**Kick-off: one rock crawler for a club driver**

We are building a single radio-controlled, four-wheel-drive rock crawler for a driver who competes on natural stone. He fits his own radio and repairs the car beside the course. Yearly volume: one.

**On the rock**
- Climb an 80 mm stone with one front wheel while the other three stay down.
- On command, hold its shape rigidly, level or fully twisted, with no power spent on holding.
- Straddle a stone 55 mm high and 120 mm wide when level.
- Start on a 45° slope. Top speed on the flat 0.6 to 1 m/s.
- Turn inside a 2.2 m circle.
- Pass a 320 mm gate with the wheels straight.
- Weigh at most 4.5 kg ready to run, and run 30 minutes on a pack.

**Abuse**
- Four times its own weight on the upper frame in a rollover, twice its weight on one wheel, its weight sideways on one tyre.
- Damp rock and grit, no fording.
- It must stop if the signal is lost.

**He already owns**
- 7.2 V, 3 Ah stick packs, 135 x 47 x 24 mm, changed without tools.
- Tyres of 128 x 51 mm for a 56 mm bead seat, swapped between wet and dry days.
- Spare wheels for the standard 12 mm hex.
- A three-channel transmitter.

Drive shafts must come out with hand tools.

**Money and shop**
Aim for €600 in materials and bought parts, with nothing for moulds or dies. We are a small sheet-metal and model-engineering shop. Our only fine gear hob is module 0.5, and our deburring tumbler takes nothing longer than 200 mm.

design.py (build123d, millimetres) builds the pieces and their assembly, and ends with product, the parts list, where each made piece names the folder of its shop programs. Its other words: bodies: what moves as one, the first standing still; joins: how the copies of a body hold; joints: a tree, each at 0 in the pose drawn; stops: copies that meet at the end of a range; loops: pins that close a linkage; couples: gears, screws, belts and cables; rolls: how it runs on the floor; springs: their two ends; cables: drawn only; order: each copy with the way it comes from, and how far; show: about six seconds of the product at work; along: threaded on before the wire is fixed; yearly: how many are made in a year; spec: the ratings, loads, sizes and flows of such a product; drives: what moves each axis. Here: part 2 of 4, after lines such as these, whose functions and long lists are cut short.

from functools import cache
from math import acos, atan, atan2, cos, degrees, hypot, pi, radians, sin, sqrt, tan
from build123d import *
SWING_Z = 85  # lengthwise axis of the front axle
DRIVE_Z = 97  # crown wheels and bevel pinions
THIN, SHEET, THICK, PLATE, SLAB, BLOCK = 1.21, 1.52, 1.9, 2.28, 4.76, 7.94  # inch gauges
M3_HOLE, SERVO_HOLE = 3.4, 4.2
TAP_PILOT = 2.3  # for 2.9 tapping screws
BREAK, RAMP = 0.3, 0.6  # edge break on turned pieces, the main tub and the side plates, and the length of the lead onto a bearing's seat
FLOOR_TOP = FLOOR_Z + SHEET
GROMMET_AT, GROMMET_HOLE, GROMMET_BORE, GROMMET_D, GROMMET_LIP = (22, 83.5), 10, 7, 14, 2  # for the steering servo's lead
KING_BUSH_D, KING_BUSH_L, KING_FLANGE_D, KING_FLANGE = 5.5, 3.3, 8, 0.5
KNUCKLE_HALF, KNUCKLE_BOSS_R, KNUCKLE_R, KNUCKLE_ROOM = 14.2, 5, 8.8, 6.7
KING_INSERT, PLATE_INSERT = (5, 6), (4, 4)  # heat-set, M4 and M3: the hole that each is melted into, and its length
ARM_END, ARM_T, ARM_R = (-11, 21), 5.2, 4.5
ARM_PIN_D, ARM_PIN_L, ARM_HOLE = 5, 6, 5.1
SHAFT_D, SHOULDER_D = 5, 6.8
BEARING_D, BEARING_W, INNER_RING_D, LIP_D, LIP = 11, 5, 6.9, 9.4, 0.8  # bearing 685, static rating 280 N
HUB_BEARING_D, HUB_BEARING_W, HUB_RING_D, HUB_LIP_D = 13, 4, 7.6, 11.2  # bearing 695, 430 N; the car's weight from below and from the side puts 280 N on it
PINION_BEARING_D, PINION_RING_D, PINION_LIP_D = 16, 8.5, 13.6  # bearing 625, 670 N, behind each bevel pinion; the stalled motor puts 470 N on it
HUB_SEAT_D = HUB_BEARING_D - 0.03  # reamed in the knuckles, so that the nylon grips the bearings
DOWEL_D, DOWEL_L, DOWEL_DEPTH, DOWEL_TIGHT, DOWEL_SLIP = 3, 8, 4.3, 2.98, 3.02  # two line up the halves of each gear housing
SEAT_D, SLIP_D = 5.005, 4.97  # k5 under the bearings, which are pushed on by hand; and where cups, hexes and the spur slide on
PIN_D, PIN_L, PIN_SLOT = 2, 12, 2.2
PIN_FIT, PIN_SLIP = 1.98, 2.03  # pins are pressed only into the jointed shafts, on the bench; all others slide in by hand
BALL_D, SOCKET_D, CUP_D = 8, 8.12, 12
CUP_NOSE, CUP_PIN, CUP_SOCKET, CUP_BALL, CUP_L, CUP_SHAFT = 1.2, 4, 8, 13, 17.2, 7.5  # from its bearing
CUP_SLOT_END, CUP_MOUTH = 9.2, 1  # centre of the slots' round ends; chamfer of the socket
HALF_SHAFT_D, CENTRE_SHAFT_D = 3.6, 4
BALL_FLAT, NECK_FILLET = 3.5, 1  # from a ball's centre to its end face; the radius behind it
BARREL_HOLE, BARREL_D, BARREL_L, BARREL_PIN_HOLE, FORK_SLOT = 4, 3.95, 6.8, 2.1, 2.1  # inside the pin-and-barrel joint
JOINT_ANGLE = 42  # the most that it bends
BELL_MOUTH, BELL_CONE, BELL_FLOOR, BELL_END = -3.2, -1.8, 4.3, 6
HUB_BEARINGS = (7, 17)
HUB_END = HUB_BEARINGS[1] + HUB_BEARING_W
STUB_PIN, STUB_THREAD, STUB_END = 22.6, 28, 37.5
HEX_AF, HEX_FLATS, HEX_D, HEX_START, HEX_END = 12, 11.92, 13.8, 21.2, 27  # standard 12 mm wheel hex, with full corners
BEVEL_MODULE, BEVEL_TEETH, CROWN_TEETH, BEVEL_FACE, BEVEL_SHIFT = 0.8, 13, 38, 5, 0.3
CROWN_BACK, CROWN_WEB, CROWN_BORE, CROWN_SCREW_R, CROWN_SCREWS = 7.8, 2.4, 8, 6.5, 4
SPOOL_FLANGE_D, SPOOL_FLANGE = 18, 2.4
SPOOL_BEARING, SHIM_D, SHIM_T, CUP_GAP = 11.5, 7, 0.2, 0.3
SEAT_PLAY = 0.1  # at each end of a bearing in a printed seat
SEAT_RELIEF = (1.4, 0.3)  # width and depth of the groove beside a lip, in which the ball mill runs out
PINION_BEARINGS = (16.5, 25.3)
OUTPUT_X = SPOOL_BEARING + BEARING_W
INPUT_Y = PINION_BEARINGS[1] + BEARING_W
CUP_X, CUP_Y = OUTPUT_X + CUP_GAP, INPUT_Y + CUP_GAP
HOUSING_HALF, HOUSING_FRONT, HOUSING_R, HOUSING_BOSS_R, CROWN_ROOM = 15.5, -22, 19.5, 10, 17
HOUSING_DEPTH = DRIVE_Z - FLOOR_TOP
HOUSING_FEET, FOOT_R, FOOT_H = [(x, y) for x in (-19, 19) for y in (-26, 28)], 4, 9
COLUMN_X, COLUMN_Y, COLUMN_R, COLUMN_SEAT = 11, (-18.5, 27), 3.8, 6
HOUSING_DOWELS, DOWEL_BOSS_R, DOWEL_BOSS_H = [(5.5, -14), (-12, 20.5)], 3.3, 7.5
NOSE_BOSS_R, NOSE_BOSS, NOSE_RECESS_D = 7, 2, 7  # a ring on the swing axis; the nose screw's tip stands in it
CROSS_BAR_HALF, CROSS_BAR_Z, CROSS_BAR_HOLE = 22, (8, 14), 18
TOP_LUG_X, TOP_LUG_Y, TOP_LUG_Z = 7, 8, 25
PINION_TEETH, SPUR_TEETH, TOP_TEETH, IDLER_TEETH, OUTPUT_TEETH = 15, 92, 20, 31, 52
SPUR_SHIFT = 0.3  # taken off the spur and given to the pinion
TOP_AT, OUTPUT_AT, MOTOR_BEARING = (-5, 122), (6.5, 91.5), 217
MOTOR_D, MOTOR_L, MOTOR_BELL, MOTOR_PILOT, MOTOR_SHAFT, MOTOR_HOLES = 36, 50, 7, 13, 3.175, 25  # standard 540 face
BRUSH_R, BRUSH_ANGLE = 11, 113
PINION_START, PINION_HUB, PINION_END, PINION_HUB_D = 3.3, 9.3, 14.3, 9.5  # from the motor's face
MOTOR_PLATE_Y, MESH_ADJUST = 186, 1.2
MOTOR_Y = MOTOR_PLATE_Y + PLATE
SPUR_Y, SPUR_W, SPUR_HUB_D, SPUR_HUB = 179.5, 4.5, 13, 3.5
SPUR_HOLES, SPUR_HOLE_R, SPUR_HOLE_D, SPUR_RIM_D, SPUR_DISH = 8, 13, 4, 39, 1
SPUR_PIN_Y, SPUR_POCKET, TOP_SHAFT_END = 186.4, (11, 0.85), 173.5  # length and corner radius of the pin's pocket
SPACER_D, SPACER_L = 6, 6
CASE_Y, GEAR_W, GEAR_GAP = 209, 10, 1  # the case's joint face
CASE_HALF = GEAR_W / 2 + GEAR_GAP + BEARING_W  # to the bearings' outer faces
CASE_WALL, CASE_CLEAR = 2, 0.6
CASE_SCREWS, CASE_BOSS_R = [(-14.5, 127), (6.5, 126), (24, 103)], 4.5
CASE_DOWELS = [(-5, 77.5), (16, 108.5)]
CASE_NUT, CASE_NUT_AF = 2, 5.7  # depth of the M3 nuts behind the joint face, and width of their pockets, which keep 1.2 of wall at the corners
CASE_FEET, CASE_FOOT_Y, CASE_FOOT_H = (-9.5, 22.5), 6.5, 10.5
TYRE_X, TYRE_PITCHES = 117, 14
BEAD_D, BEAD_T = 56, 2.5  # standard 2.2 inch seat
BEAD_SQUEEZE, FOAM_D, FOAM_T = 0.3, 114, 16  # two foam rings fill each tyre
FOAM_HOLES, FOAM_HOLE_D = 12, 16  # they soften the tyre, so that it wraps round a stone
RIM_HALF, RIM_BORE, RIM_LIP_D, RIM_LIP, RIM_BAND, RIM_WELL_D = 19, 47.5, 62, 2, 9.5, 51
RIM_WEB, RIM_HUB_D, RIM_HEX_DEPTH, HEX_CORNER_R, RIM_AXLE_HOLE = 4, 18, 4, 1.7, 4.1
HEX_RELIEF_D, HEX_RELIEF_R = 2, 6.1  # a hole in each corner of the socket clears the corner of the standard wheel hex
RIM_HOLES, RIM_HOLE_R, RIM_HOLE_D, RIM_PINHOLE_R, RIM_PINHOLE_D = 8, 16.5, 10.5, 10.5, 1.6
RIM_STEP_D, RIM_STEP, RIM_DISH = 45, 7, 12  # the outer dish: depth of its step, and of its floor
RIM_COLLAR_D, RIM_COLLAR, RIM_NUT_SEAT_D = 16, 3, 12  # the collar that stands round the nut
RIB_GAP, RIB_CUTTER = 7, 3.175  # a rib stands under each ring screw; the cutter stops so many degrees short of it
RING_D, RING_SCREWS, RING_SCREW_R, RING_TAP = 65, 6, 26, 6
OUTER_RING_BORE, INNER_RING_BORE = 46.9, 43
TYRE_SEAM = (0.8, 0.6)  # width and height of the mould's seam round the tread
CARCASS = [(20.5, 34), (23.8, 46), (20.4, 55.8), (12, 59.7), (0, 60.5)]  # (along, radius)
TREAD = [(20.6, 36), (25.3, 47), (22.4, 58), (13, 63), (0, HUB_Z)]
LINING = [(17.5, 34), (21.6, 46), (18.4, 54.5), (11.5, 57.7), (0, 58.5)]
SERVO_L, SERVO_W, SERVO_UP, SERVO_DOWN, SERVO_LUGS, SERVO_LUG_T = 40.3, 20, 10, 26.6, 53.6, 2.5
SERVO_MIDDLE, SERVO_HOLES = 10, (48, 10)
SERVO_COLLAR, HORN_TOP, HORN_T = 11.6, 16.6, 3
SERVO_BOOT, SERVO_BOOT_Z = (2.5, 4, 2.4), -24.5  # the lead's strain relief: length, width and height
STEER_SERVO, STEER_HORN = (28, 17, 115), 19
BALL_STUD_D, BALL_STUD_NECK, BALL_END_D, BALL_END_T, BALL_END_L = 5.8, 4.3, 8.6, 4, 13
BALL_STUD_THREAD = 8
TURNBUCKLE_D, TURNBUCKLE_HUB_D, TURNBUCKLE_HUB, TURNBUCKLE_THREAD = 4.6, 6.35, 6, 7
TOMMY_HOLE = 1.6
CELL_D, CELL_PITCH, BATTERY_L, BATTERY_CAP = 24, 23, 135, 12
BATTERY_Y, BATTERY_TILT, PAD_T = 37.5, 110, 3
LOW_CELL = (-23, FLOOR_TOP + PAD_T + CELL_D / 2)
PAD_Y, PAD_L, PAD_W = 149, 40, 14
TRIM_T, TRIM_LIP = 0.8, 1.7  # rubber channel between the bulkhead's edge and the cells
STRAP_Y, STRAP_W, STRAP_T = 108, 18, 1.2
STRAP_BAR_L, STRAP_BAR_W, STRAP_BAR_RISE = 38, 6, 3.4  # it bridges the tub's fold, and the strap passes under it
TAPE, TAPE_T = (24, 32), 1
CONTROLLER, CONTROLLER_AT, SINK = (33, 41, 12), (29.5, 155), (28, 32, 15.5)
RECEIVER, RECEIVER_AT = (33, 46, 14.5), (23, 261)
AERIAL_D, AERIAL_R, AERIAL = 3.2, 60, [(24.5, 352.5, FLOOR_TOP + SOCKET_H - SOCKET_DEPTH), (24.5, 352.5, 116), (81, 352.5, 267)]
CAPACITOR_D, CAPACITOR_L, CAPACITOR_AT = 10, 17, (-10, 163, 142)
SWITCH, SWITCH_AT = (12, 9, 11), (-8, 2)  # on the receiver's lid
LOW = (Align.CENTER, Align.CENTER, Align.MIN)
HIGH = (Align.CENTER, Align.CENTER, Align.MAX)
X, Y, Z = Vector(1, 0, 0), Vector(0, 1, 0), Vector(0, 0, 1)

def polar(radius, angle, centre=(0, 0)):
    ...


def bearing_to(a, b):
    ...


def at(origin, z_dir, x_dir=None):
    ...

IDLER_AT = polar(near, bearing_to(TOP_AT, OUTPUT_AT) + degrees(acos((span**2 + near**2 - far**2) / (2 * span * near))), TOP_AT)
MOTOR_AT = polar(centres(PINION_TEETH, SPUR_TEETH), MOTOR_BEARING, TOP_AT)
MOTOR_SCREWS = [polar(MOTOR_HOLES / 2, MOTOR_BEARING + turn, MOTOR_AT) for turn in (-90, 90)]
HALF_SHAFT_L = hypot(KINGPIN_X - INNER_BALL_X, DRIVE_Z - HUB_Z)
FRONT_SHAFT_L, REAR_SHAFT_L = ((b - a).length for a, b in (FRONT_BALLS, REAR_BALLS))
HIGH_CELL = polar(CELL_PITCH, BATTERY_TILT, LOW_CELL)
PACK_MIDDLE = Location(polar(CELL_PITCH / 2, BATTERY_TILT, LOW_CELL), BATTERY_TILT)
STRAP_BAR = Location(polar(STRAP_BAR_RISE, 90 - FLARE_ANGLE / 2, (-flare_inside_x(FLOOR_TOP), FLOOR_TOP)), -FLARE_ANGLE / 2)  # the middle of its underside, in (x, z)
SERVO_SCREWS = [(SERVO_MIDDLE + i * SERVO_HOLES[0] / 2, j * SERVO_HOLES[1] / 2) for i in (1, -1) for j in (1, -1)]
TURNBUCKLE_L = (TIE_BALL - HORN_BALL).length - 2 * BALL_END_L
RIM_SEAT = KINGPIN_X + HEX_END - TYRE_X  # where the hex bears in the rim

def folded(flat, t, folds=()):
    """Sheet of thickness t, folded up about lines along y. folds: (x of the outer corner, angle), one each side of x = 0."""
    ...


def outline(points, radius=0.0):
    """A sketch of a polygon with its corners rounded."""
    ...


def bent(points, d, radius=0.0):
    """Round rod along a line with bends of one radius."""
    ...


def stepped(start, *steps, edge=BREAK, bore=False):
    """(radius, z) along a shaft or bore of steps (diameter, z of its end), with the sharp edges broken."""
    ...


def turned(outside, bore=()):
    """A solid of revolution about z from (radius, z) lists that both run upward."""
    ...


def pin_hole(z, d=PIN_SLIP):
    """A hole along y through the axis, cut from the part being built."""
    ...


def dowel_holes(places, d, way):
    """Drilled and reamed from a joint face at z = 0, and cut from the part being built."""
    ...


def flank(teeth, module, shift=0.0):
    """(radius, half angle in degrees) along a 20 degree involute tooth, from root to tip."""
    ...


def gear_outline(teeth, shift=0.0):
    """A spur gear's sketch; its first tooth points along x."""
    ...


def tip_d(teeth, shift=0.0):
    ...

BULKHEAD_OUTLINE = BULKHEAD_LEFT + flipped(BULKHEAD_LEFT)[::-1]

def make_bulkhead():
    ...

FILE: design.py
def knuckle(side):
    """Origin at the joint's centre; the hub points to side * x, the arm to +y."""
    with BuildPart() as body:
        with BuildSketch(Plane.XY.offset(-KNUCKLE_HALF)):
            Circle(KNUCKLE_BOSS_R)
            add(outline([(0, -KNUCKLE_BOSS_R), (6, -KNUCKLE_BOSS_R + 1), (6, KNUCKLE_BOSS_R - 1), (0, KNUCKLE_BOSS_R)]))
        extrude(amount=2 * KNUCKLE_HALF)
        with BuildSketch(Plane.XZ):  # ribs from the kingpin bosses to the hub
            add(outline([(5, -KNUCKLE_HALF), (HUB_END - 3, -7), (HUB_END - 3, 7), (5, KNUCKLE_HALF)]))
        extrude(amount=1.5, both=True)
        with Locations(Plane.YZ):
            add(turned([(KNUCKLE_R - 0.6, -1), (KNUCKLE_R, 0), (KNUCKLE_R, HUB_END - 0.5), (KNUCKLE_R - 0.5, HUB_END)]))
        with BuildSketch(Plane.XY.offset(KNUCKLE_HALF - ARM_T)):
            add(outline([(-3, 2), (5, 2), (4, 11), polar(ARM_R, 40, ARM_END), polar(ARM_R, 220, ARM_END), (-4.5, 9)]))
            with Locations(ARM_END):
                Circle(ARM_R)
                Circle(ARM_HOLE / 2, mode=Mode.SUBTRACT)
        extrude(amount=ARM_T)
        with Locations((2, 6, KNUCKLE_HALF - ARM_T)):
            Box(5, 5, 5, align=HIGH)  # gusset under the arm
        with Locations(Plane.YZ):
            seat, lip = HUB_SEAT_D / 2, HUB_LIP_D / 2
            add(turned([(KNUCKLE_ROOM, -8), (KNUCKLE_ROOM, BELL_END + 0.4), (seat, HUB_BEARINGS[0]), (seat, HUB_BEARINGS[0] + HUB_BEARING_W), (lip, HUB_BEARINGS[0] + HUB_BEARING_W),
                        (lip, HUB_BEARINGS[1]), (seat, HUB_BEARINGS[1]), (seat, HUB_END - BREAK), (seat + BREAK, HUB_END)]), mode=Mode.SUBTRACT)
        Cylinder(KING_INSERT[0] / 2, 2 * KNUCKLE_HALF, mode=Mode.SUBTRACT)  # takes a heat-set insert at each end
        if side < 0:
            mirror(about=Plane.YZ, mode=Mode.REPLACE)
    return body.part


def make_left_knuckle():
    return knuckle(1)


def make_right_knuckle():
    return knuckle(-1)


KING_BUSH_OUTSIDE = stepped(-KING_FLANGE, (KING_FLANGE_D, 0), (KING_BUSH_D - 0.06, KING_BUSH_L), edge=0.1)
KING_BUSH_BORE = stepped(-KING_FLANGE, (4.1, KING_BUSH_L), edge=0)


def make_kingpin_bush():
    return turned(KING_BUSH_OUTSIDE, KING_BUSH_BORE)


# ---- Shafts and joints
CUP_OUTSIDE = stepped(0, (SHOULDER_D, CUP_NOSE), (CUP_D, CUP_L))
CUP_BORE = [(SHAFT_D / 2 + BREAK, 0), (SHAFT_D / 2, BREAK), (SHAFT_D / 2, CUP_SOCKET), (SOCKET_D / 2, CUP_SOCKET), (SOCKET_D / 2, CUP_L - CUP_MOUTH),
            (SOCKET_D / 2 + CUP_MOUTH, CUP_L)]


def screw_pin_hole():
    """Tapped M3 on the +y side and reamed on the other, and cut from the cup being built."""
    pin_hole(CUP_PIN, PIN_D)
    with Locations(at((0, 0, CUP_PIN), Y)):
        Cylinder(3 / 2, CUP_D, align=LOW, mode=Mode.SUBTRACT)


def make_drive_cup():
    """Its origin is the nose that faces the bearing's inner ring; the slots lie along x, the screw pin along y."""
    with BuildPart() as cup:
        add(turned(CUP_OUTSIDE, CUP_BORE))
        with Locations((0, 0, CUP_SLOT_END)):
            Box(2 * CUP_D, PIN_SLOT, CUP_L, align=LOW, mode=Mode.SUBTRACT)
            Cylinder(PIN_SLOT / 2, 2 * CUP_D, rotation=(0, 90, 0), mode=Mode.SUBTRACT)
        screw_pin_hole()
    return cup.part


def make_joint_bell():
    """A cup without slots, whose second pin runs through a joint's barrel."""
    with BuildPart() as bell:
        add(turned(CUP_OUTSIDE, CUP_BORE))
        screw_pin_hole()
        with Locations((0, 0, CUP_BALL)):
            Cylinder(PIN_FIT / 2, 2 * CUP_D, rotation=(0, 90, 0), mode=Mode.SUBTRACT)
    return bell.part


FLAT_R = sqrt(BALL_D**2 / 4 - BALL_FLAT**2)
SLOT_APEX = FORK_SLOT / 2 / cos(radians(JOINT_ANGLE))  # the slot's floor is a roof that the joint's pin swings over


def neck_end(d):
    """From a ball's centre to where its fillet runs into the shaft."""
    return sqrt((BALL_D / 2 + NECK_FILLET)**2 - (d / 2 + NECK_FILLET)**2)


def jointed_shaft(length, d):
    """The ball at z = 0 has a drive pin; that at length is forked round a barrel. Both lie along y, so that the joints' ripples cancel while the wheel runs straight."""
    neck_r, neck_z = (size * BALL_D / (BALL_D + 2 * NECK_FILLET) for size in (d / 2 + NECK_FILLET, neck_end(d)))
    with BuildPart() as shaft:
        with BuildSketch(Plane.XZ):
            with BuildLine():
                Polyline((FLAT_R, length + BALL_FLAT), (0, length + BALL_FLAT), (0, -BALL_FLAT), (FLAT_R, -BALL_FLAT))
                ThreePointArc((FLAT_R, -BALL_FLAT), (BALL_D / 2, 0), (neck_r, neck_z))
                RadiusArc((neck_r, neck_z), (d / 2, neck_end(d)), NECK_FILLET)
                Line((d / 2, neck_end(d)), (d / 2, length - neck_end(d)))
                RadiusArc((d / 2, length - neck_end(d)), (neck_r, length - neck_z), NECK_FILLET)
                ThreePointArc((neck_r, length - neck_z), (BALL_D / 2, length), (FLAT_R, length + BALL_FLAT))
            make_face()
        revolve(axis=Axis.Z)
        with BuildSketch(Plane.XZ):
            apex = (0, length - SLOT_APEX)
            add(outline([apex, polar(BALL_D, -JOINT_ANGLE, apex), (0, length + 2 * BALL_D), polar(BALL_D, 180 + JOINT_ANGLE, apex)]))
        extrude(amount=FORK_SLOT / 2, both=True, mode=Mode.SUBTRACT)
        pin_hole(0, PIN_FIT)
        pin_hole(length, BARREL_HOLE)
    return shaft.part


def make_front_centre_shaft():
    return jointed_shaft(FRONT_SHAFT_L, CENTRE_SHAFT_D)


def make_rear_centre_shaft():
    return jointed_shaft(REAR_SHAFT_L, CENTRE_SHAFT_D)


def make_half_shaft():
    return jointed_shaft(HALF_SHAFT_L, HALF_SHAFT_D)


BARREL_OUTSIDE = stepped(-BARREL_L / 2, (BARREL_D, BARREL_L / 2), edge=0.2)


def make_joint_barrel():
    with BuildPart() as barrel:
        add(turned(BARREL_OUTSIDE))
        pin_hole(0, BARREL_PIN_HOLE)
    return barrel.part


STUB_OUTSIDE = stepped(BELL_MOUTH, (CUP_D, BELL_END), (SHOULDER_D, HUB_BEARINGS[0]), (SEAT_D, HUB_END), (SLIP_D, STUB_THREAD - 1.5), (4, STUB_END), edge=0.25)
BELL_BORE = [(SOCKET_D / 2 + BELL_CONE - BELL_MOUTH, BELL_MOUTH), (SOCKET_D / 2, BELL_CONE), (SOCKET_D / 2, BELL_FLOOR), (0, BELL_FLOOR), (0, STUB_END)]


def make_stub_axle():
    """The joint's bell, the wheel's journal and an M4 end; origin at the joint's centre."""
    with BuildPart() as stub:
        add(turned(STUB_OUTSIDE, BELL_BORE))
        pin_hole(0, PIN_FIT)
        pin_hole(STUB_PIN)
    return stub.part


HEX_OUTSIDE = stepped(HEX_START, (SHOULDER_D, HEX_START + 0.5), (HEX_D, HEX_END))
HEX_BORE = stepped(HEX_START, (SHAFT_D, HEX_END), edge=0)


def make_wheel_hex():
    with BuildPart() as driver:
        add(turned(HEX_OUTSIDE, HEX_BORE))
        with BuildSketch():
            RegularPolygon(HEX_FLATS / 2, 6, major_radius=False, rotation=30)
        extrude(amount=HEX_END, mode=Mode.INTERSECT)
        with Locations((0, 0, STUB_PIN + PIN_D / 2)):
            Box(PIN_SLOT, 2 * HEX_D, HEX_END, align=HIGH, mode=Mode.SUBTRACT)
    return driver.part


# ---- Final drives
SPOOL_END = CUP_X + CUP_SHAFT
SPOOL_OUTSIDE = stepped(-SPOOL_END, (SLIP_D, -OUTPUT_X), (SEAT_D, SHIM_T - SPOOL_BEARING), (SHOULDER_D, -CROWN_BACK - SPOOL_FLANGE), (SPOOL_FLANGE_D, -CROWN_BACK),
                        (CROWN_BORE - 0.02, CROWN_WEB - CROWN_BACK), (SHOULDER_D, SPOOL_BEARING - SHIM_T), (SEAT_D, OUTPUT_X), (SLIP_D, SPOOL_END), edge=0.2)
CROWN_SCREW_AT = [polar(CROWN_SCREW_R, (k + 0.5) * 360 / CROWN_SCREWS) for k in range(CROWN_SCREWS)]


def make_spool():
    """The locked differential: one shaft with a flange for the crown wheel"""
    with BuildPart() as spool:
        add(turned(SPOOL_OUTSIDE))
        with Locations(*CROWN_SCREW_AT):
            Cylinder(2 / 2, 2 * SPOOL_BEARING, mode=Mode.SUBTRACT)  # tapped M2
        pin_hole(CUP_X + CUP_PIN)
        pin_hole(-CUP_X - CUP_PIN)
    return spool.part


def bevel(teeth, mate, shift):
    """Teeth of a straight bevel gear whose apex is the origin and whose body lies toward -z, and (radius, z) of both ends of its root cone."""
    cone, length = atan(teeth / mate), BEVEL_MODULE * hypot(teeth, mate) / 2
    virtual, toe = teeth / cos(cone), 1 - BEVEL_FACE / length
    back = Plane((0, 0, -length / cos(cone)), x_dir=(cos(cone), 0, sin(cone)), z_dir=(-sin(cone), 0, cos(cone)))
    side = flank(virtual, BEVEL_MODULE, shift)
    up, down = [polar(r, -a) for r, a in side], [polar(r, a) for r, a in side[::-1]]
    with BuildSketch(back) as heel:
        with BuildLine():
            ThreePointArc(*up)
            Line(up[-1], down[0])
            ThreePointArc(*down)
            Polyline(down[-1], (down[-1][0] - 0.4, down[-1][1]), (up[0][0] - 0.4, up[0][1]), up[0])
        make_face()
    wire = heel.sketch.wire()
    tooth = Solid.make_loft([wire, scale(wire, toe, about=(0, 0, 0), mode=Mode.PRIVATE).wire()], ruled=True)
    root = back.from_local_coords((side[0][0], 0, 0))
    return [tooth.rotate(Axis.Z, k * 360 / teeth) for k in range(teeth)], (root.X, root.Z), (root.X * toe, root.Z * toe)


def make_crown_wheel():
    teeth, heel, toe = bevel(CROWN_TEETH, BEVEL_TEETH, -BEVEL_SHIFT)
    web = CROWN_WEB - CROWN_BACK
    with BuildPart() as crown:
        add(turned([(heel[0] + 0.2, -CROWN_BACK), (heel[0] + 0.2, heel[1] - 0.1), (toe[0] - 0.2, toe[1] + 0.05), (toe[0] - 1, web)],
                   [(CROWN_BORE / 2, -CROWN_BACK), (CROWN_BORE / 2, web)]))
        add(teeth)
        with Locations(*CROWN_SCREW_AT):
            Cylinder(2.2 / 2, 2 * SPOOL_BEARING, mode=Mode.SUBTRACT)
    return crown.part


def make_bevel_pinion():
    teeth, heel, toe = bevel(BEVEL_TEETH, CROWN_TEETH, BEVEL_SHIFT)
    shaft = stepped(-CUP_Y - CUP_SHAFT, (SLIP_D, -INPUT_Y), (SEAT_D, SHIM_T - PINION_BEARINGS[0]), (SHOULDER_D, heel[1] - 0.3), edge=0.2)[:-2]
    with BuildPart() as pinion:
        add(turned([*shaft, (SHOULDER_D / 2, heel[1] - 0.3), (heel[0] + 0.05, heel[1] - 0.3), (toe[0] - 0.03, toe[1] + 0.1)]))
        add(teeth)
        pin_hole(-CUP_Y - CUP_PIN)
    return pinion.part


BEARING_SPACER_L = PINION_BEARINGS[1] - PINION_BEARINGS[0] - BEARING_W
BEARING_SPACER_OUTSIDE, BEARING_SPACER_BORE = stepped(0, (SHOULDER_D, BEARING_SPACER_L), edge=0.1), stepped(0, (SHAFT_D + 0.1, BEARING_SPACER_L), edge=0)


def make_bearing_spacer():
    """Stands between the inner rings on a bevel pinion's shaft"""
    return turned(BEARING_SPACER_OUTSIDE, BEARING_SPACER_BORE)


# The bearings' seats along each axis of a housing: (diameter, from, to), of the band that is milled
SEAT_BAND = (SEAT_RELIEF[0] - SEAT_PLAY, BEARING_W + SEAT_PLAY - SEAT_RELIEF[0])
SPOOL_SEATS = [(BEARING_D, SEAT_BAND[0] - OUTPUT_X, -SPOOL_BEARING), (BEARING_D, *(SPOOL_BEARING + end for end in SEAT_BAND))]
PINION_SEATS = [(d, *(start + end for end in SEAT_BAND)) for d, start in zip((PINION_BEARING_D, BEARING_D), PINION_BEARINGS)]


def seat_steps(d, start, end):
    """A seat with a relief on each side, as steps of a bore that has reached the first."""
    return (d + 2 * SEAT_RELIEF[1], start), (d, end), (d + 2 * SEAT_RELIEF[1], end + SEAT_RELIEF[0])


@cache
def housing_room():
    """What the gears, shafts and bearings take up; the two halves clamp the outer rings between them. No lip stands behind the crown wheel's screws"""
    with BuildPart() as room:
        with Locations(Plane.YZ):
            add(turned(stepped(-30, (LIP_D, -OUTPUT_X - SEAT_PLAY), *seat_steps(*SPOOL_SEATS[0])[:2], (SPOOL_FLANGE_D + 2, -CROWN_BACK - 1.3), (2 * CROWN_ROOM, 0),
                               (SPOOL_FLANGE_D + 2, SPOOL_BEARING - LIP - SEAT_PLAY), (LIP_D, SPOOL_BEARING - SEAT_PLAY), *seat_steps(*SPOOL_SEATS[1]), (LIP_D, 30), edge=0)))
        with Locations(at((0, 0, 0), Y)):
            add(turned(stepped(0, (14.4, PINION_BEARINGS[0] - SEAT_PLAY), *seat_steps(*PINION_SEATS[0]), (PINION_LIP_D, PINION_BEARINGS[0] + BEARING_W + LIP),
                               (LIP_D, PINION_BEARINGS[1] - SEAT_PLAY), *seat_steps(*PINION_SEATS[1]), (LIP_D, 40), edge=0)))
    return room.part


HOUSING_COLUMNS = [(side * COLUMN_X, y) for side in (1, -1) for y in COLUMN_Y]
HOUSING_BACK = INPUT_Y + LIP


def output_bosses():
    with Locations(Plane.YZ):
        Cylinder(HOUSING_BOSS_R, 2 * HOUSING_HALF + 1.6)
        Cylinder(HOUSING_BOSS_R - 2, 2 * (OUTPUT_X + LIP))


def make_lower_housing():
    with BuildPart() as lower:
        with Locations((0, (HOUSING_FRONT + HOUSING_BACK) / 2, 0)):
            Box(2 * HOUSING_HALF, HOUSING_BACK - HOUSING_FRONT, HOUSING_DEPTH, align=HIGH)
        fillet(lower.edges().filter_by(Axis.Z), 2)
        output_bosses()
        with BuildSketch(Plane.XY.offset(-HOUSING_DEPTH)):
            for x, y in HOUSING_FEET:
                inward = (x * 0.7, y * 0.75)
                with Locations(Location(((x + inward[0]) / 2, (y + inward[1]) / 2), bearing_to(inward, (x, y)))):
                    SlotCenterToCenter(hypot(x - inward[0], y - inward[1]), 2 * FOOT_R)
        extrude(amount=FOOT_H)
        with BuildSketch(Plane.XZ):  # gussets under the output bosses
            add(outline([(-HOUSING_HALF, -18), (HOUSING_HALF, -18), (OUTPUT_X + LIP, -7), (-OUTPUT_X - LIP, -7)]))
        extrude(amount=1, both=True)
        with Locations(at((0, HOUSING_FRONT, SWING_Z - DRIVE_Z), -Y)):
            add(turned([(NOSE_BOSS_R, 0), (NOSE_BOSS_R - 0.5, NOSE_BOSS - 0.8), (NOSE_BOSS_R - 1.5, NOSE_BOSS)], stepped(0, (NOSE_RECESS_D, NOSE_BOSS), edge=0)))
        split(bisect_by=Plane.XY, keep=Keep.BOTTOM)
        add(housing_room(), mode=Mode.SUBTRACT)
        dowel_holes(HOUSING_DOWELS, DOWEL_TIGHT, -1)
        with Locations(Plane.XY.offset(-HOUSING_DEPTH)):
            with Locations(*HOUSING_FEET):
                Cylinder(TAP_PILOT / 2, FOOT_H, align=LOW, mode=Mode.SUBTRACT)
            with Locations(*HOUSING_COLUMNS):
                Cylinder(4.8 / 2, HOUSING_DEPTH - COLUMN_SEAT, align=LOW, mode=Mode.SUBTRACT)
                Cylinder(2.5 / 2, HOUSING_DEPTH, align=LOW, mode=Mode.SUBTRACT)
    return lower.part


EAR_TOP = STEER_SERVO[2] - THICK - DRIVE_Z


def make_upper_housing():
    with BuildPart() as upper:
        with Locations(Plane.YZ):
            Cylinder(HOUSING_R, 2 * (SPOOL_BEARING + 1))  # drum over the crown wheel
            fillet(upper.edges().filter_by(GeomType.CIRCLE), 2.5)
            Cylinder(HOUSING_R - 5, 2 * HOUSING_HALF - 1.6)
        with BuildSketch():
            with Locations((0, (HOUSING_FRONT + HOUSING_BACK) / 2)):
                RectangleRounded(2 * HOUSING_HALF, HOUSING_BACK - HOUSING_FRONT, 2)
        extrude(amount=2.5)
        with BuildSketch():
            with Locations((0, HOUSING_FRONT + 6)):
                add(outline([(-HOUSING_HALF, -6), (HOUSING_HALF, -6), (HOUSING_HALF - 2, 6), (2 - HOUSING_HALF, 6)], 2))
        extrude(amount=CROSS_BAR_Z[0])
        output_bosses()
        with Locations(at((0, 0, 0), Y)):
            Cylinder(HOUSING_BOSS_R - 1, HOUSING_BACK, align=LOW)  # neck over the pinion
            Cylinder(PINION_BEARING_D / 2 + 2.5, PINION_BEARINGS[1] - 1.5, align=LOW)
        with Locations(HOUSING_DOWELS[1]):
            Cylinder(DOWEL_BOSS_R, DOWEL_BOSS_H, align=LOW)
        with Locations(*HOUSING_COLUMNS[1::2]):
            Cylinder(COLUMN_R, EAR_TOP, align=LOW)
        with Locations((0, COLUMN_Y[1], 0)):
            Box(2 * COLUMN_X, 2.5, EAR_TOP - 2, align=LOW)
        with BuildSketch(Plane.XY.offset(CROSS_BAR_Z[0])):
            with Locations((0, COLUMN_Y[0])):
                SlotOverall(2 * CROSS_BAR_HALF, 2 * COLUMN_R - 0.8)
        extrude(amount=CROSS_BAR_Z[1] - CROSS_BAR_Z[0])
        with Locations((0, COLUMN_Y[0] - 1.5, CROSS_BAR_Z[1] - 2)):
            Box(2 * TOP_LUG_X, 2 * COLUMN_R - 1, 2, align=LOW, mode=Mode.SUBTRACT)
        with BuildSketch(Plane.YZ):
            with Locations((TOP_LUG_Y, TOP_LUG_Z - 7)):
                SlotOverall(14, 6.5, rotation=90)
            with Locations((TOP_LUG_Y, TOP_LUG_Z - 3.2)):
                Circle(TAP_PILOT / 2, mode=Mode.SUBTRACT)
        extrude(amount=TOP_LUG_X + 2.5, both=True)
        with Locations((0, TOP_LUG_Y, TOP_LUG_Z - 4.5)):
            Box(2 * TOP_LUG_X - 5, 8, 6, align=LOW, mode=Mode.SUBTRACT)
        split(bisect_by=Plane.XY, keep=Keep.TOP)
        add(housing_room(), mode=Mode.SUBTRACT)
        dowel_holes(HOUSING_DOWELS, DOWEL_SLIP, 1)
        with Locations(*HOUSING_COLUMNS):
            Cylinder(1.8 / 2, CROSS_BAR_Z[0], align=LOW, mode=Mode.SUBTRACT)
        with Locations(Plane.XY.offset(CROSS_BAR_Z[1])):
            with Locations(*HOUSING_COLUMNS[::2]):
                Cylinder(12.4 / 2, TOP_LUG_Z, align=LOW, mode=Mode.SUBTRACT)  # seats for a large washer
        with Locations(Plane.XY.offset(CROSS_BAR_Z[0])):
            with Locations(*HOUSING_COLUMNS[::2], (CROSS_BAR_HOLE, COLUMN_Y[0]), (-CROSS_BAR_HOLE, COLUMN_Y[0])):
                Cylinder(TAP_PILOT / 2, TOP_LUG_Z, align=LOW, mode=Mode.SUBTRACT)
        with Locations(*[(*column, EAR_TOP) for column in HOUSING_COLUMNS[1::2]]):
            Cylinder(PLATE_INSERT[0] / 2, PLATE_INSERT[1] + 2, align=HIGH, mode=Mode.SUBTRACT)
    return upper.part


# ---- Transfer case: pieces are drawn in (x, z), with their own z forward from the joint face
CASE_GEARS = [(TOP_AT, TOP_TEETH), (IDLER_AT, IDLER_TEETH), (OUTPUT_AT, OUTPUT_TEETH)]
CASE_FRONT = CASE_Y - MOTOR_Y - SPACER_L  # where the spacers sit


def case_half(way):
    """way 1: the front half; -1: the rear one."""
    outer, web = CASE_HALF + LIP, polar(CASE_BOSS_R - 1, bearing_to(OUTPUT_AT, CASE_SCREWS[2]) - 90, CASE_SCREWS[2])
    with BuildPart() as half:
        with BuildSketch():
            for place, teeth in CASE_GEARS:
                with Locations(place):
                    Circle(tip_d(teeth) / 2 + CASE_CLEAR + CASE_WALL)
            with Locations(*CASE_SCREWS):
                Circle(CASE_BOSS_R)
            add(outline([CASE_SCREWS[0], TOP_AT, OUTPUT_AT, web, CASE_SCREWS[2], CASE_SCREWS[1], (TOP_AT[0], CASE_SCREWS[0][1] + 2)]))
            with Locations((sum(CASE_FEET) / 2, FLOOR_TOP + CASE_FOOT_H / 2)):
                RectangleRounded(CASE_FEET[1] - CASE_FEET[0] + 7, CASE_FOOT_H, 1)
        extrude(amount=way * outer)
        lowest, highest = sorted((0, way * CASE_FRONT))
        with Locations(*[(*place, lowest) for place in CASE_SCREWS]):
            Cylinder(SPACER_D / 2 + 0.5 if way > 0 else CASE_BOSS_R, highest - lowest, align=LOW)  # seats for the spacers in front, walls round the nuts behind
        with Locations((*TOP_AT, lowest), (*IDLER_AT, lowest)):
            Cylinder(BEARING_D / 2 + 1.5, highest - lowest, align=LOW)
        for place, teeth in CASE_GEARS:
            with Locations(place):
                Cylinder(tip_d(teeth) / 2 + CASE_CLEAR, GEAR_W + GEAR_GAP, mode=Mode.SUBTRACT)
                Cylinder(BEARING_D / 2, 2 * (CASE_HALF + SEAT_PLAY), mode=Mode.SUBTRACT)
                through = place == OUTPUT_AT or (place == TOP_AT and way > 0)
                Cylinder(LIP_D / 2, 4 * CASE_HALF if through else 2 * outer, mode=Mode.SUBTRACT)
        with Locations(*CASE_SCREWS):
            Cylinder(M3_HOLE / 2, 4 * CASE_HALF, mode=Mode.SUBTRACT)
        dowel_holes(CASE_DOWELS, DOWEL_SLIP if way > 0 else DOWEL_TIGHT, way)
        if way < 0:
            with BuildSketch(Plane.XY.offset(-CASE_NUT)):
                with Locations(*CASE_SCREWS):
                    RegularPolygon(CASE_NUT_AF / 2, 6, major_radius=False)
            extrude(amount=-CASE_FRONT, mode=Mode.SUBTRACT)
        with Locations(*[at((x, FLOOR_TOP, way * CASE_FOOT_Y), Y) for x in CASE_FEET]):
            Cylinder(TAP_PILOT / 2, CASE_FOOT_H - 1.5, align=LOW, mode=Mode.SUBTRACT)
    return half.part


def make_front_case():
    return case_half(1)


def make_rear_case():
    return case_half(-1)


def gear_blank(teeth, back=(), front=()):
    """A gear cut on its shaft between two journals; back and front are the steps beyond them."""
    shoulder = GEAR_W / 2 + GEAR_GAP
    return stepped(-CASE_HALF - CUP_SHAFT * bool(back), *back, (SEAT_D, -shoulder), (SHOULDER_D, -GEAR_W / 2), (tip_d(teeth), GEAR_W / 2), (SHOULDER_D, shoulder),
                   (SEAT_D, CASE_HALF), *front, edge=0.2)


TOP_OUTSIDE = gear_blank(TOP_TEETH, front=[(SLIP_D, CASE_Y - SPUR_Y - 2), (4, CASE_Y - TOP_SHAFT_END)])
IDLER_OUTSIDE = gear_blank(IDLER_TEETH)
OUTPUT_OUTSIDE = gear_blank(OUTPUT_TEETH, [(SLIP_D, -CASE_HALF)], [(SLIP_D, CASE_HALF + CUP_SHAFT)])


def geared(blank, teeth, *pins):
    with BuildPart() as shaft:
        add(turned(blank))
        extrude(gear_outline(teeth), 100, both=True, mode=Mode.INTERSECT)
        for z in pins:
            pin_hole(z)
    return shaft.part


def make_top_shaft():
    return geared(TOP_OUTSIDE, TOP_TEETH, CASE_Y - SPUR_PIN_Y)


def make_idler():
    return geared(IDLER_OUTSIDE, IDLER_TEETH)


def make_output_gear():
    return geared(OUTPUT_OUTSIDE, OUTPUT_TEETH, CASE_HALF + CUP_PIN, -CASE_HALF - CUP_PIN)


SPUR_OUTSIDE = stepped(-SPUR_W - SPUR_HUB, (SPUR_HUB_D, -SPUR_W), (tip_d(SPUR_TEETH, -SPUR_SHIFT), 0), edge=0.2)
SPUR_BORE = stepped(-SPUR_W - SPUR_HUB, (SHAFT_D, 0), edge=0)
SPUR_SLOT = SPUR_Y - SPUR_PIN_Y + PIN_D / 2


def make_spur_gear():
    """Its front face is z = 0; a pocket in the hub takes the top shaft's cross pin, and keeps it in. The dish in its back clears the case screws' heads."""
    with BuildPart() as spur:
        add(turned(SPUR_OUTSIDE, SPUR_BORE))
        extrude(gear_outline(SPUR_TEETH, -SPUR_SHIFT), -2 * SPUR_HUB_D, mode=Mode.INTERSECT)
        with BuildSketch(Plane.XY, Plane.XY.offset(SPUR_DISH - SPUR_W)):
            Circle(SPUR_RIM_D / 2)
            Circle(SPUR_HUB_D / 2, mode=Mode.SUBTRACT)
        extrude(amount=-SPUR_DISH, mode=Mode.SUBTRACT)
        with PolarLocations(SPUR_HOLE_R, SPUR_HOLES):
            Cylinder(SPUR_HOLE_D / 2, 2 * SPUR_HUB_D, mode=Mode.SUBTRACT)
        with BuildSketch(Plane.XY.offset(SPUR_SLOT)):
            RectangleRounded(PIN_SLOT, *SPUR_POCKET)
        extrude(amount=-SPUR_HUB, mode=Mode.SUBTRACT)
    return spur.part

def flat_motor_plate():
    """Slots let the motor slide toward the spur to set the mesh."""
    with BuildSketch() as flat:
        with Locations(MOTOR_AT):
            Circle(MOTOR_D / 2)
        with Locations(*CASE_SCREWS):
            Circle(CASE_BOSS_R)
        with Locations(TOP_AT):
            Circle(SPUR_HUB_D / 2 + 4)
        add(outline([polar(MOTOR_D / 2, 115, MOTOR_AT), polar(MOTOR_D / 2, 300, MOTOR_AT), polar(CASE_BOSS_R, 280, CASE_SCREWS[2]),
                     polar(CASE_BOSS_R, 37, CASE_SCREWS[2]), polar(CASE_BOSS_R, 37, CASE_SCREWS[1]), polar(CASE_BOSS_R, 115, CASE_SCREWS[0])]))
        with Locations(OUTPUT_AT):
            Circle(CUP_D / 2 + 2, mode=Mode.SUBTRACT)
        with Locations(TOP_AT):
            Circle(SPUR_HUB_D / 2 + 0.5, mode=Mode.SUBTRACT)
        with Locations(*CASE_SCREWS):
            Circle(M3_HOLE / 2, mode=Mode.SUBTRACT)
        with Locations(MOTOR_AT):
            SlotCenterToCenter(MESH_ADJUST, MOTOR_PILOT + 0.2, rotation=MOTOR_BEARING, mode=Mode.SUBTRACT)
        with Locations(*MOTOR_SCREWS):
            SlotCenterToCenter(MESH_ADJUST, M3_HOLE, rotation=MOTOR_BEARING, mode=Mode.SUBTRACT)
    return flat.sketch


def make_motor_plate():
    return folded(flat_motor_plate(), PLATE)


SPACER_OUTSIDE, SPACER_BORE = stepped(0, (SPACER_D, SPACER_L), edge=0.2), stepped(0, (3.2, SPACER_L), edge=0)


def make_case_spacer():
    return turned(SPACER_OUTSIDE, SPACER_BORE)


# ---- Wheels: z is the axle, outward
RIM_BEAD = RIM_HALF - BEAD_T
RIM_OUTSIDE = stepped(-RIM_HALF, (BEAD_D, -RIM_BEAD), (RIM_LIP_D, RIM_LIP - RIM_BEAD), (BEAD_D, RIM_BAND - RIM_HALF), (RIM_WELL_D, RIM_HALF - RIM_BAND),
                      (BEAD_D, RIM_BEAD - RIM_LIP), (RIM_LIP_D, RIM_BEAD), (BEAD_D, RIM_HALF), edge=0)
RIM_FACE, RIM_BACK = RIM_SEAT + RIM_WEB, RIM_SEAT - RIM_HEX_DEPTH
RIM_FLOOR = RIM_HALF - RIM_DISH
RIM_OUTER_DISH = [(RIM_STEP_D / 2, RIM_HALF), (RIM_STEP_D / 2, RIM_FLOOR), (RIM_COLLAR_D / 2, RIM_FLOOR), (RIM_COLLAR_D / 2, RIM_FLOOR + RIM_COLLAR),
                  (RIM_NUT_SEAT_D / 2, RIM_FLOOR + RIM_COLLAR), (RIM_NUT_SEAT_D / 2, RIM_FACE), (0, RIM_FACE)]
RIM_INNER_DISH = [(RIM_BORE / 2, -RIM_HALF), (RIM_BORE / 2, RIM_FLOOR - RIM_WEB), (RIM_HUB_D / 2, RIM_FLOOR - RIM_WEB), (RIM_HUB_D / 2, RIM_BACK), (0, RIM_BACK)]
RIM_PATH_R, RIM_BAY = (RIM_BORE - RIB_CUTTER) / 2, 360 / RING_SCREWS - 2 * RIB_GAP  # the cutter's way through a bay between two ribs
RING_SCREW_AT = [polar(RING_SCREW_R, k * 360 / RING_SCREWS) for k in range(RING_SCREWS)]
HEX_RELIEF_AT = [polar(HEX_RELIEF_R, 30 + 60 * k) for k in range(6)]


def hex_socket():
    with BuildSketch() as socket:
        RegularPolygon(HEX_AF / 2, 6, major_radius=False, rotation=30)
        fillet(socket.vertices(), HEX_CORNER_R)
    return socket.sketch


def make_rim():
    with BuildPart() as rim:
        add(turned(RIM_OUTSIDE, RIM_INNER_DISH + RIM_OUTER_DISH[::-1]))
        with BuildSketch(Plane.XY.offset(RIM_BACK)):
            add(hex_socket())
            with Locations(*HEX_RELIEF_AT):
                Circle(HEX_RELIEF_D / 2)
        extrude(amount=RIM_HEX_DEPTH, mode=Mode.SUBTRACT)
        with Locations(Pos(0, 0, RIM_SEAT)):
            with Locations(*HEX_RELIEF_AT):
                Cone(HEX_RELIEF_D / 2, 0, 0.3 * HEX_RELIEF_D, align=LOW, mode=Mode.SUBTRACT)  # the drill's point
        Cylinder(RIM_AXLE_HOLE / 2, 2 * RIM_HALF, mode=Mode.SUBTRACT)
        with PolarLocations(RIM_HOLE_R, RIM_HOLES):
            Cylinder(RIM_HOLE_D / 2, 2 * RIM_HALF, mode=Mode.SUBTRACT)
        with PolarLocations(RIM_PINHOLE_R, RIM_HOLES, start_angle=180 / RIM_HOLES):
            Cylinder(RIM_PINHOLE_D / 2, 2 * RIM_HALF, mode=Mode.SUBTRACT)
        with BuildSketch(Plane.XY.offset(RIM_HALF)):
            with PolarLocations(0, RING_SCREWS):
                SlotArc(Edge.make_circle(RIM_PATH_R, start_angle=RIB_GAP, end_angle=RIB_GAP + RIM_BAY), RIB_CUTTER)
        extrude(amount=-RIM_STEP, mode=Mode.SUBTRACT)
        for end in (Pos(0, 0, -RIM_HALF), Pos(0, 0, RIM_HALF) * Rot(180, 0, 0)):
            with Locations(end):
                with Locations(*RING_SCREW_AT):
                    Cylinder(2 / 2, RING_TAP, align=LOW, mode=Mode.SUBTRACT)  # tapped M2
                    Cylinder(1.6 / 2, RING_TAP + 1.4, align=LOW, mode=Mode.SUBTRACT)
    return rim.part


def flat_bead_ring(bore):
    with BuildSketch() as flat:
        Circle(RING_D / 2)
        Circle(bore / 2, mode=Mode.SUBTRACT)
        with Locations(*RING_SCREW_AT):
            Circle(2.2 / 2, mode=Mode.SUBTRACT)
    return flat.sketch


def make_outer_bead_ring():
    return folded(flat_bead_ring(OUTER_RING_BORE), SHEET)


def make_inner_bead_ring():
    return folded(flat_bead_ring(INNER_RING_BORE), SHEET)


def tyre_body(curve, foot, bore):
    """All that lies inside one of the tyre's curves, closed by flat cheeks at foot down to the radius bore."""
    points = [(r, z) for z, r in curve] + [(r, -z) for z, r in curve[-2::-1]]
    cheek = RING_D / 2 + 0.2
    with BuildPart() as body:
        with BuildSketch(Plane.XZ):
            with BuildLine():
                Spline(*points)
                Polyline(points[-1], (cheek, -foot), (bore, -foot), (bore, foot), (cheek, foot), points[0])
            make_face()
        revolve(axis=Axis.Z)
    return body.part


def make_tyre():
    """Each pitch has a wedge and a slotted bar on both shoulders, three hollow blocks down the middle, and lugs on the sidewalls."""
    skin = tyre_body(TREAD, RIM_HALF, BEAD_D / 2).rotate(Axis.Z, 180)
    step = 360 / TYRE_PITCHES

    def lug(turn, shape, hollow=None, wall=0):
        plane = Plane((0, 0, 20 * wall), x_dir=(0, wall, 0), z_dir=(0, 0, wall)) if wall else Plane((53, 0, 0), x_dir=Y, z_dir=X)
        face = outline(shape) - outline(hollow) if hollow else outline(shape)
        return (skin & Solid.extrude((plane * face).face(), plane.z_dir * 14)).solid().rotate(Axis.Z, turn)

    lugs = [lug(0, [(-5.5, -6), (0, -6), (5.5, 6), (0, 6)], [(-3, -3.8), (-0.8, -3.8), (3, 3.8), (0.8, 3.8)])]
    for side in (1, -1):
        def sided(points):
            return [(u, side * v) for u, v in points]

        def radial(points):
            return [(u, -r) for u, r in points]

        turn = side * step / 4
        lugs += [lug(turn, sided([(-4, 8.5), (3.5, 12), (3.5, 30), (-4, 30)])),
                 lug(turn + step / 2, sided([(-3.2, 10), (3.2, 10), (3.2, 30), (-3.2, 30)]), sided([(-1.2, 12), (1.2, 12), (1.2, 21), (-1.2, 21)])),
                 lug(step / 2, sided([(-3.5, 1), (3.5, 1), (side * 1.5, 7.5)]), sided([(-1.3, 2.4), (1.3, 2.4), (side * 0.6, 4.8)])),
                 lug(turn, radial([(-3.9, 54), (-3.9, 46.5), (0, 42), (3.4, 46.5), (3.4, 54)]), radial([(-2, 51.5), (-2, 47), (0, 44.7), (1.6, 47), (1.6, 51.5)]), side),
                 lug(turn + step / 2, radial([(-3.1, 54), (-5, 43), (-3.4, 43), (0, 51), (3.4, 43), (5, 43), (3.1, 54)]), None, side)]
    with BuildPart() as tyre:
        add(tyre_body(CARCASS, RIM_HALF, BEAD_D / 2))
        with Locations(Pos(0, 0, -TYRE_SEAM[0] / 2) * Rot(0, 0, step / 4)):
            add(washer(RING_D, 2 * (CARCASS[-1][1] + TYRE_SEAM[1]), TYRE_SEAM[0]))
        add([one.rotate(Axis.Z, k * step) for k in range(TYRE_PITCHES) for one in lugs])
        add(tyre_body(LINING, RIM_BEAD - BEAD_SQUEEZE, 1), mode=Mode.SUBTRACT)
    return tyre.part


def flat_tyre_foam():
    with BuildSketch() as flat:
        Circle(FOAM_D / 2)
        Circle(RIM_LIP_D / 2, mode=Mode.SUBTRACT)
        with PolarLocations((FOAM_D + RIM_LIP_D) / 4, FOAM_HOLES):
            Circle(FOAM_HOLE_D / 2, mode=Mode.SUBTRACT)
    return flat.sketch


def make_tyre_foam():
    return folded(flat_tyre_foam(), FOAM_T)


# ---- Bought units
def make_motor_can():
    """Face on z = 0, shaft toward +z, screws along y."""
    with BuildPart() as can:
        add(turned(stepped(MOTOR_BELL - MOTOR_L, (MOTOR_D, 0), (MOTOR_PILOT, 2.8), edge=0.6)))
        with Locations((0, 0, -2)):
            Cylinder(MOTOR_D / 2 - 1.2, MOTOR_L, align=HIGH, mode=Mode.SUBTRACT)
        with BuildSketch(Plane.XY.offset(-6)):  # two magnets
            Circle(MOTOR_D / 2 - 1)
            Circle(12, mode=Mode.SUBTRACT)
            Rectangle(8, MOTOR_D, mode=Mode.SUBTRACT)
        extrude(amount=-28)
        Cylinder(MOTOR_SHAFT / 2 + 0.02, 10, mode=Mode.SUBTRACT)
        with Locations((0, MOTOR_HOLES / 2), (0, -MOTOR_HOLES / 2)):
            Cylinder(3 / 2, 10, mode=Mode.SUBTRACT)
    return can.part


def make_motor_end_bell():
    with BuildPart() as bell:
        add(turned(stepped(-MOTOR_L - 3, (10, 3 - MOTOR_L), (MOTOR_D - 1, MOTOR_BELL - MOTOR_L), (MOTOR_D - 2.4, MOTOR_BELL - MOTOR_L + 1.5), edge=0.5)))
        with Locations((0, 0, 3 - MOTOR_L)):
            with PolarLocations(BRUSH_R, 2, start_angle=BRUSH_ANGLE):
                Box(11, 7, 4, align=HIGH)  # brush hoods
            with PolarLocations(BRUSH_R, 2, start_angle=BRUSH_ANGLE + 90):
                Cylinder(2, 5, align=HIGH)  # spring posts
        with Locations((0, 0, -MOTOR_L)):
            Cylinder(MOTOR_SHAFT / 2 + 0.02, MOTOR_L, align=LOW, mode=Mode.SUBTRACT)
    return bell.part


def make_motor_rotor():
    with BuildPart() as rotor:
        add(turned(stepped(0.5 - MOTOR_L, (MOTOR_SHAFT, MOTOR_BELL + 1.6 - MOTOR_L), (7.6, -32), (23, -8), (7.6, -2.1), (MOTOR_SHAFT, 14), edge=0.2)))
        with Locations((MOTOR_SHAFT / 2 - 0.3, 0, 4)):
            Box(1, MOTOR_SHAFT, 12, align=(Align.MIN, Align.CENTER, Align.MIN), mode=Mode.SUBTRACT)  # flat for the set screw
    return rotor.part


SET_SCREW_Z = (PINION_HUB + PINION_END) / 2


def make_motor_pinion():
    with BuildPart() as pinion:
        with Locations((0, 0, PINION_START)):
            add(extrude(gear_outline(PINION_TEETH, SPUR_SHIFT), PINION_HUB - PINION_START, mode=Mode.PRIVATE))
        add(turned(stepped(PINION_HUB, (PINION_HUB_D, PINION_END))))
        Cylinder(MOTOR_SHAFT / 2 + 0.005, 2 * PINION_END, mode=Mode.SUBTRACT)
        with Locations(at((0, 0, SET_SCREW_Z), X)):
            Cylinder(3 / 2, PINION_HUB_D, align=LOW, mode=Mode.SUBTRACT)
    return pinion.part


def servo_case():
    with BuildPart() as case:
        with Locations((SERVO_MIDDLE, 0, -SERVO_DOWN)):
            Box(SERVO_L, SERVO_W, SERVO_DOWN + SERVO_UP, align=LOW)
        chamfer(case.edges().group_by(Axis.Z)[-1].sort_by(Axis.X)[-1], 4)
        fillet(case.edges().filter_by(Axis.Z), 1)
        with BuildSketch(Plane.XY.offset(-3), Plane.XY.offset(4 - SERVO_DOWN)):  # seams of lid and floor
            with Locations((SERVO_MIDDLE, 0)):
                Rectangle(SERVO_L + 1, SERVO_W + 1)
                RectangleRounded(SERVO_L - 0.5, SERVO_W - 0.5, 1, mode=Mode.SUBTRACT)
        extrude(amount=0.3, mode=Mode.SUBTRACT)
        with BuildSketch():
            with Locations((SERVO_MIDDLE, 0)):
                RectangleRounded(SERVO_LUGS, SERVO_W - 1.5, 1.5)
            with Locations(*SERVO_SCREWS):
                Circle(SERVO_HOLE / 2, mode=Mode.SUBTRACT)
        extrude(amount=SERVO_LUG_T)
        with Locations((SERVO_MIDDLE, 0, SERVO_LUG_T)):
            Box(SERVO_LUGS - 2, 1.2, 1.5, align=LOW)
        with Locations((SERVO_MIDDLE - SERVO_L / 2, 0, SERVO_BOOT_Z)):
            Box(*SERVO_BOOT, align=(Align.MAX, Align.CENTER, Align.CENTER))
        with Locations((0, 0, SERVO_UP)):
            Cylinder(13 / 2, SERVO_COLLAR - SERVO_UP, align=LOW)
            with Locations((8, 0, 0)):
                Cylinder(10 / 2, 0.8, align=LOW)
        with Locations((0, 0, SERVO_COLLAR)):
            Cylinder(6 / 2, 6, align=HIGH, mode=Mode.SUBTRACT)
    return case.part


def make_servo_output():
    with BuildPart() as output:
        add(turned(stepped(SERVO_COLLAR - 6, (5.9, HORN_TOP - 1.2), edge=0.2)))
        with Locations((0, 0, HORN_TOP)):
            Cylinder(3 / 2, 8, align=HIGH, mode=Mode.SUBTRACT)
    return output.part


def horn(reach, hole):
    """A single arm along x, in the servo's coordinates."""
    with BuildPart() as arm:
        with BuildSketch(Plane.XY.offset(HORN_TOP - HORN_T)):
            Circle(5.5)
            with Locations((reach, 0)):
                Circle(4)
            add(outline([(0, -5.5), (reach, -4), (reach, 4), (0, 5.5)]))
        extrude(amount=HORN_T)
        with Locations((0, 0, SERVO_COLLAR + 0.4)):
            Cylinder(4.6, HORN_T, align=LOW)
        if reach > 15:
            with BuildSketch(Plane.XY.offset(HORN_TOP)):
                add(outline([(5, -3.4), (reach - 4.5, -2.5), (reach - 4.5, 2.5), (5, 3.4)], 1))
            extrude(amount=-1, mode=Mode.SUBTRACT)
        with Locations((0, 0, HORN_TOP - 1.2)):
            Cylinder(5.9 / 2, 5, align=HIGH, mode=Mode.SUBTRACT)
        Cylinder(3.1 / 2, 2 * HORN_TOP, mode=Mode.SUBTRACT)
        with Locations((reach, 0, 0)):
            Cylinder(hole / 2, 2 * HORN_TOP, mode=Mode.SUBTRACT)
    return arm.part


def make_turnbuckle():
    """M3, right-hand at one end and left-hand at the other; a pin through the hub turns it."""
    shoulder, end = TURNBUCKLE_L / 2, TURNBUCKLE_L / 2 + TURNBUCKLE_THREAD
    with BuildPart() as buckle:
        add(turned(stepped(-end, (3, -shoulder), (TURNBUCKLE_D, -TURNBUCKLE_HUB / 2), (TURNBUCKLE_HUB_D, TURNBUCKLE_HUB / 2), (TURNBUCKLE_D, shoulder), (3, end), edge=0.25)))
        pin_hole(0, TOMMY_HOLE)
    return buckle.part


def make_ball_stud():
    """Origin at the ball's centre; its M3 shank points to +z."""
    with BuildPart() as stud:
        Sphere(BALL_STUD_D / 2)
        Cylinder(3 / 2, BALL_STUD_NECK + BALL_STUD_THREAD, align=LOW)
        with BuildSketch(Plane.XY.offset(BALL_STUD_NECK)):
            RegularPolygon(5 / 2, 6, major_radius=False)
        extrude(amount=-1)
    return stud.part


def make_ball_end():
    """Origin at the ball's centre; its shank points to +x and takes an M3 end."""
    with BuildPart() as end:
        Cylinder(BALL_END_D / 2, BALL_END_T)
        fillet(end.edges().filter_by(GeomType.CIRCLE), 0.6)
        with Locations(Plane.YZ):
            add(turned([(1.8, 2), (2.7, 7), (2.7, BALL_END_L)]))
        with Locations(Plane.YZ.offset(BALL_END_L)):
            Cylinder(3 / 2, TURNBUCKLE_THREAD + 0.8, align=HIGH, mode=Mode.SUBTRACT)
        Sphere(BALL_STUD_D / 2 + 0.03, mode=Mode.SUBTRACT)
    return end.part


def make_battery():
    """Six sub-C cells in two sticks under clear shrink film; the lower stick lies on the z axis."""
    length = (BATTERY_L - 2 * BATTERY_CAP) / 3
    necks = [BATTERY_L / 2 + way * (length + 8) / 2 for way in (-1, 1)]
    stick = [(CELL_D / 2 - 0.3, BATTERY_CAP), *[(CELL_D / 2 - dip, z + dz) for z in necks for dip, dz in ((0.3, -1.5), (1.1, 0), (0.3, 1.5))],
             (CELL_D / 2 - 0.3, BATTERY_L - BATTERY_CAP)]
    stick = [(r + 0.3, z) for r, z in stick]
    with BuildPart() as pack:
        with Locations((0, 0), (CELL_PITCH, 0)):
            add(turned(stick))
        with Locations((CELL_PITCH / 2, 0, BATTERY_L / 2)):
            Box(CELL_PITCH, CELL_D - 5, BATTERY_L - 2 * BATTERY_CAP)
    return pack.part


def make_battery_cap():
    with BuildPart() as cap:
        with BuildSketch():
            with Locations((CELL_PITCH / 2, 0)):
                SlotCenterToCenter(CELL_PITCH, CELL_D)
        extrude(amount=BATTERY_CAP)
        fillet(cap.edges().group_by(Axis.Z)[0], 3)
    return cap.part


def make_strap():
    """Drawn in (x, z): round both sticks and the strap bar."""
    left, right = [(STRAP_BAR * Pos(way * STRAP_BAR_W / 2, 0)).position for way in (-1, 1)]

    def tangent(point, cell, way):
        return polar(CELL_D / 2, bearing_to(cell, tuple(point)) + way * degrees(acos(CELL_D / 2 / (point - Vector(cell)).length)), cell)

    with BuildSketch() as bundle:
        with Locations(PACK_MIDDLE):
            SlotCenterToCenter(CELL_PITCH, CELL_D)
        add(outline([(left.X, left.Y), (right.X, right.Y), tangent(right, LOW_CELL, 1), LOW_CELL, HIGH_CELL, tangent(left, HIGH_CELL, -1)]))
    with BuildPart() as strap:
        with BuildSketch():
            add(offset(bundle.sketch, STRAP_T, mode=Mode.PRIVATE))
            add(bundle.sketch, mode=Mode.SUBTRACT)
        extrude(amount=STRAP_W / 2, both=True)
    return strap.part


def make_edge_trim():
    """Drawn in (x, z), as it lies on the bulkhead."""
    with BuildPart() as trim:
        with BuildSketch(Plane.XY.offset(-TRIM_T)):
            with Locations(PACK_MIDDLE):
                SlotCenterToCenter(CELL_PITCH, CELL_D + 2 * (TRIM_T + TRIM_LIP))
                SlotCenterToCenter(CELL_PITCH, CELL_D, mode=Mode.SUBTRACT)
            add(outline(BULKHEAD_OUTLINE), mode=Mode.INTERSECT)
        extrude(amount=SHEET + 2 * TRIM_T)
        add(make_bulkhead(), mode=Mode.SUBTRACT)
    return trim.part


def make_grommet():
    """The sheet lies between z = 0 and SHEET."""
    return turned(stepped(-GROMMET_LIP, (GROMMET_D, 0), (GROMMET_HOLE, SHEET), (GROMMET_D, SHEET + GROMMET_LIP), edge=0.5),
                  stepped(-GROMMET_LIP, (GROMMET_BORE, SHEET + GROMMET_LIP), bore=True))


def flat_pad(width, length):
    with BuildSketch() as flat:
        RectangleRounded(width, length, 2)
    return flat.sketch


def make_battery_pad():
    return folded(flat_pad(PAD_W, PAD_L), PAD_T)


def make_foam_tape():
    return folded(flat_pad(*TAPE), TAPE_T)


def shell(size, wall=1.2):
    """A closed electronics case standing on z = 0, with a ledge for its board."""
    with BuildPart() as case:
        Box(*size, align=LOW)
        fillet(case.edges().filter_by(Axis.Z), 1.5)
        chamfer(case.edges().group_by(Axis.Z)[-1], 0.5)
        with Locations((0, 0, wall)):
            Box(size[0] - 4 * wall, size[1] - 4 * wall, 2, align=LOW, mode=Mode.SUBTRACT)
        with Locations((0, 0, wall + 2)):
            Box(size[0] - 2 * wall, size[1] - 2 * wall, size[2] - 2 * wall - 2, align=LOW, mode=Mode.SUBTRACT)
        with Locations((4, size[1] / 2, 8)):
            Box(16, 3 * wall, 2.4, mode=Mode.SUBTRACT)  # way out for the thin wires
    return case.part


def board(size, chips, wall=1.2):
    """The board inside a bought case, with its larger parts: (x, y, length, width, height)"""
    with BuildPart() as card:
        with Locations((0, 0, wall + 2)):
            Box(size[0] - 2 * wall - 0.2, size[1] - 2 * wall - 0.2, 1.6, align=LOW)
        for x, y, *chip in chips:
            with Locations((x, y, wall + 3.6)):
                Box(*chip, align=LOW)
    return card.part


def make_controller_case():
    return shell(CONTROLLER)


def make_controller_board():
    return board(CONTROLLER, [(x, y, 6.5, 10, 5.9) for x in (-8, 0, 8) for y in (-4, 9)] + [(0, -15, 9, 5, 1.8)])


def make_heat_sink():
    with BuildPart() as sink:
        Box(*SINK, align=LOW)
        with Locations((0, 0, 2.5)):
            with GridLocations(0, 4.35, 1, 7):
                Box(SINK[0], 2.6, SINK[2], align=LOW, mode=Mode.SUBTRACT)
    return sink.part


def make_controller_lamp():
    with BuildPart() as lamp:
        Box(14, 4, 3, align=LOW)
        fillet(lamp.edges().group_by(Axis.Z)[-1], 1)
    return lamp.part


def make_capacitor():
    return turned([(CAPACITOR_D / 2 - 0.5, 0), (CAPACITOR_D / 2, 0.5), (CAPACITOR_D / 2, 2), (CAPACITOR_D / 2 - 0.5, 2.7), *stepped(3.4, (CAPACITOR_D, CAPACITOR_L), edge=0.5)[1:]])


def make_switch():
    with BuildPart() as switch:
        Box(*SWITCH, align=LOW)
        fillet(switch.edges().filter_by(Axis.Z), 0.8)
        with Locations((0, 0, SWITCH[2])):
            Box(3, 3, 3, align=LOW)
    return switch.part


def make_receiver_case():
    with BuildPart() as case:
        add(shell(RECEIVER))
        with Locations((RECEIVER[0] / 2 - 5, 2 - RECEIVER[1] / 2, RECEIVER[2] - 0.5)):
            with Locations(*[(0, 3 + 3.4 * k) for k in range(3)]):
                Box(8, 2.6, 5, align=LOW)  # three servo plugs, 3.4 mm pitch
    return case.part


def make_receiver_board():
    return board(RECEIVER, [(-6, 10, 7, 7, 7), (5, 10, 7, 7, 7), (-4, -5, 10, 4, 1.8), (10, -14, 8, 10, 8)])


def make_crystal():
    with BuildPart() as crystal:
        Box(4, 9, 5, align=LOW)
        fillet(crystal.edges().group_by(Axis.Z)[-1], 1)
    return crystal.part


def make_aerial_tube():
    with BuildPart() as tube:
        add(bent(AERIAL, AERIAL_D, AERIAL_R))
        add(bent(AERIAL, AERIAL_D - 1.4, AERIAL_R), mode=Mode.SUBTRACT)
    return tube.part
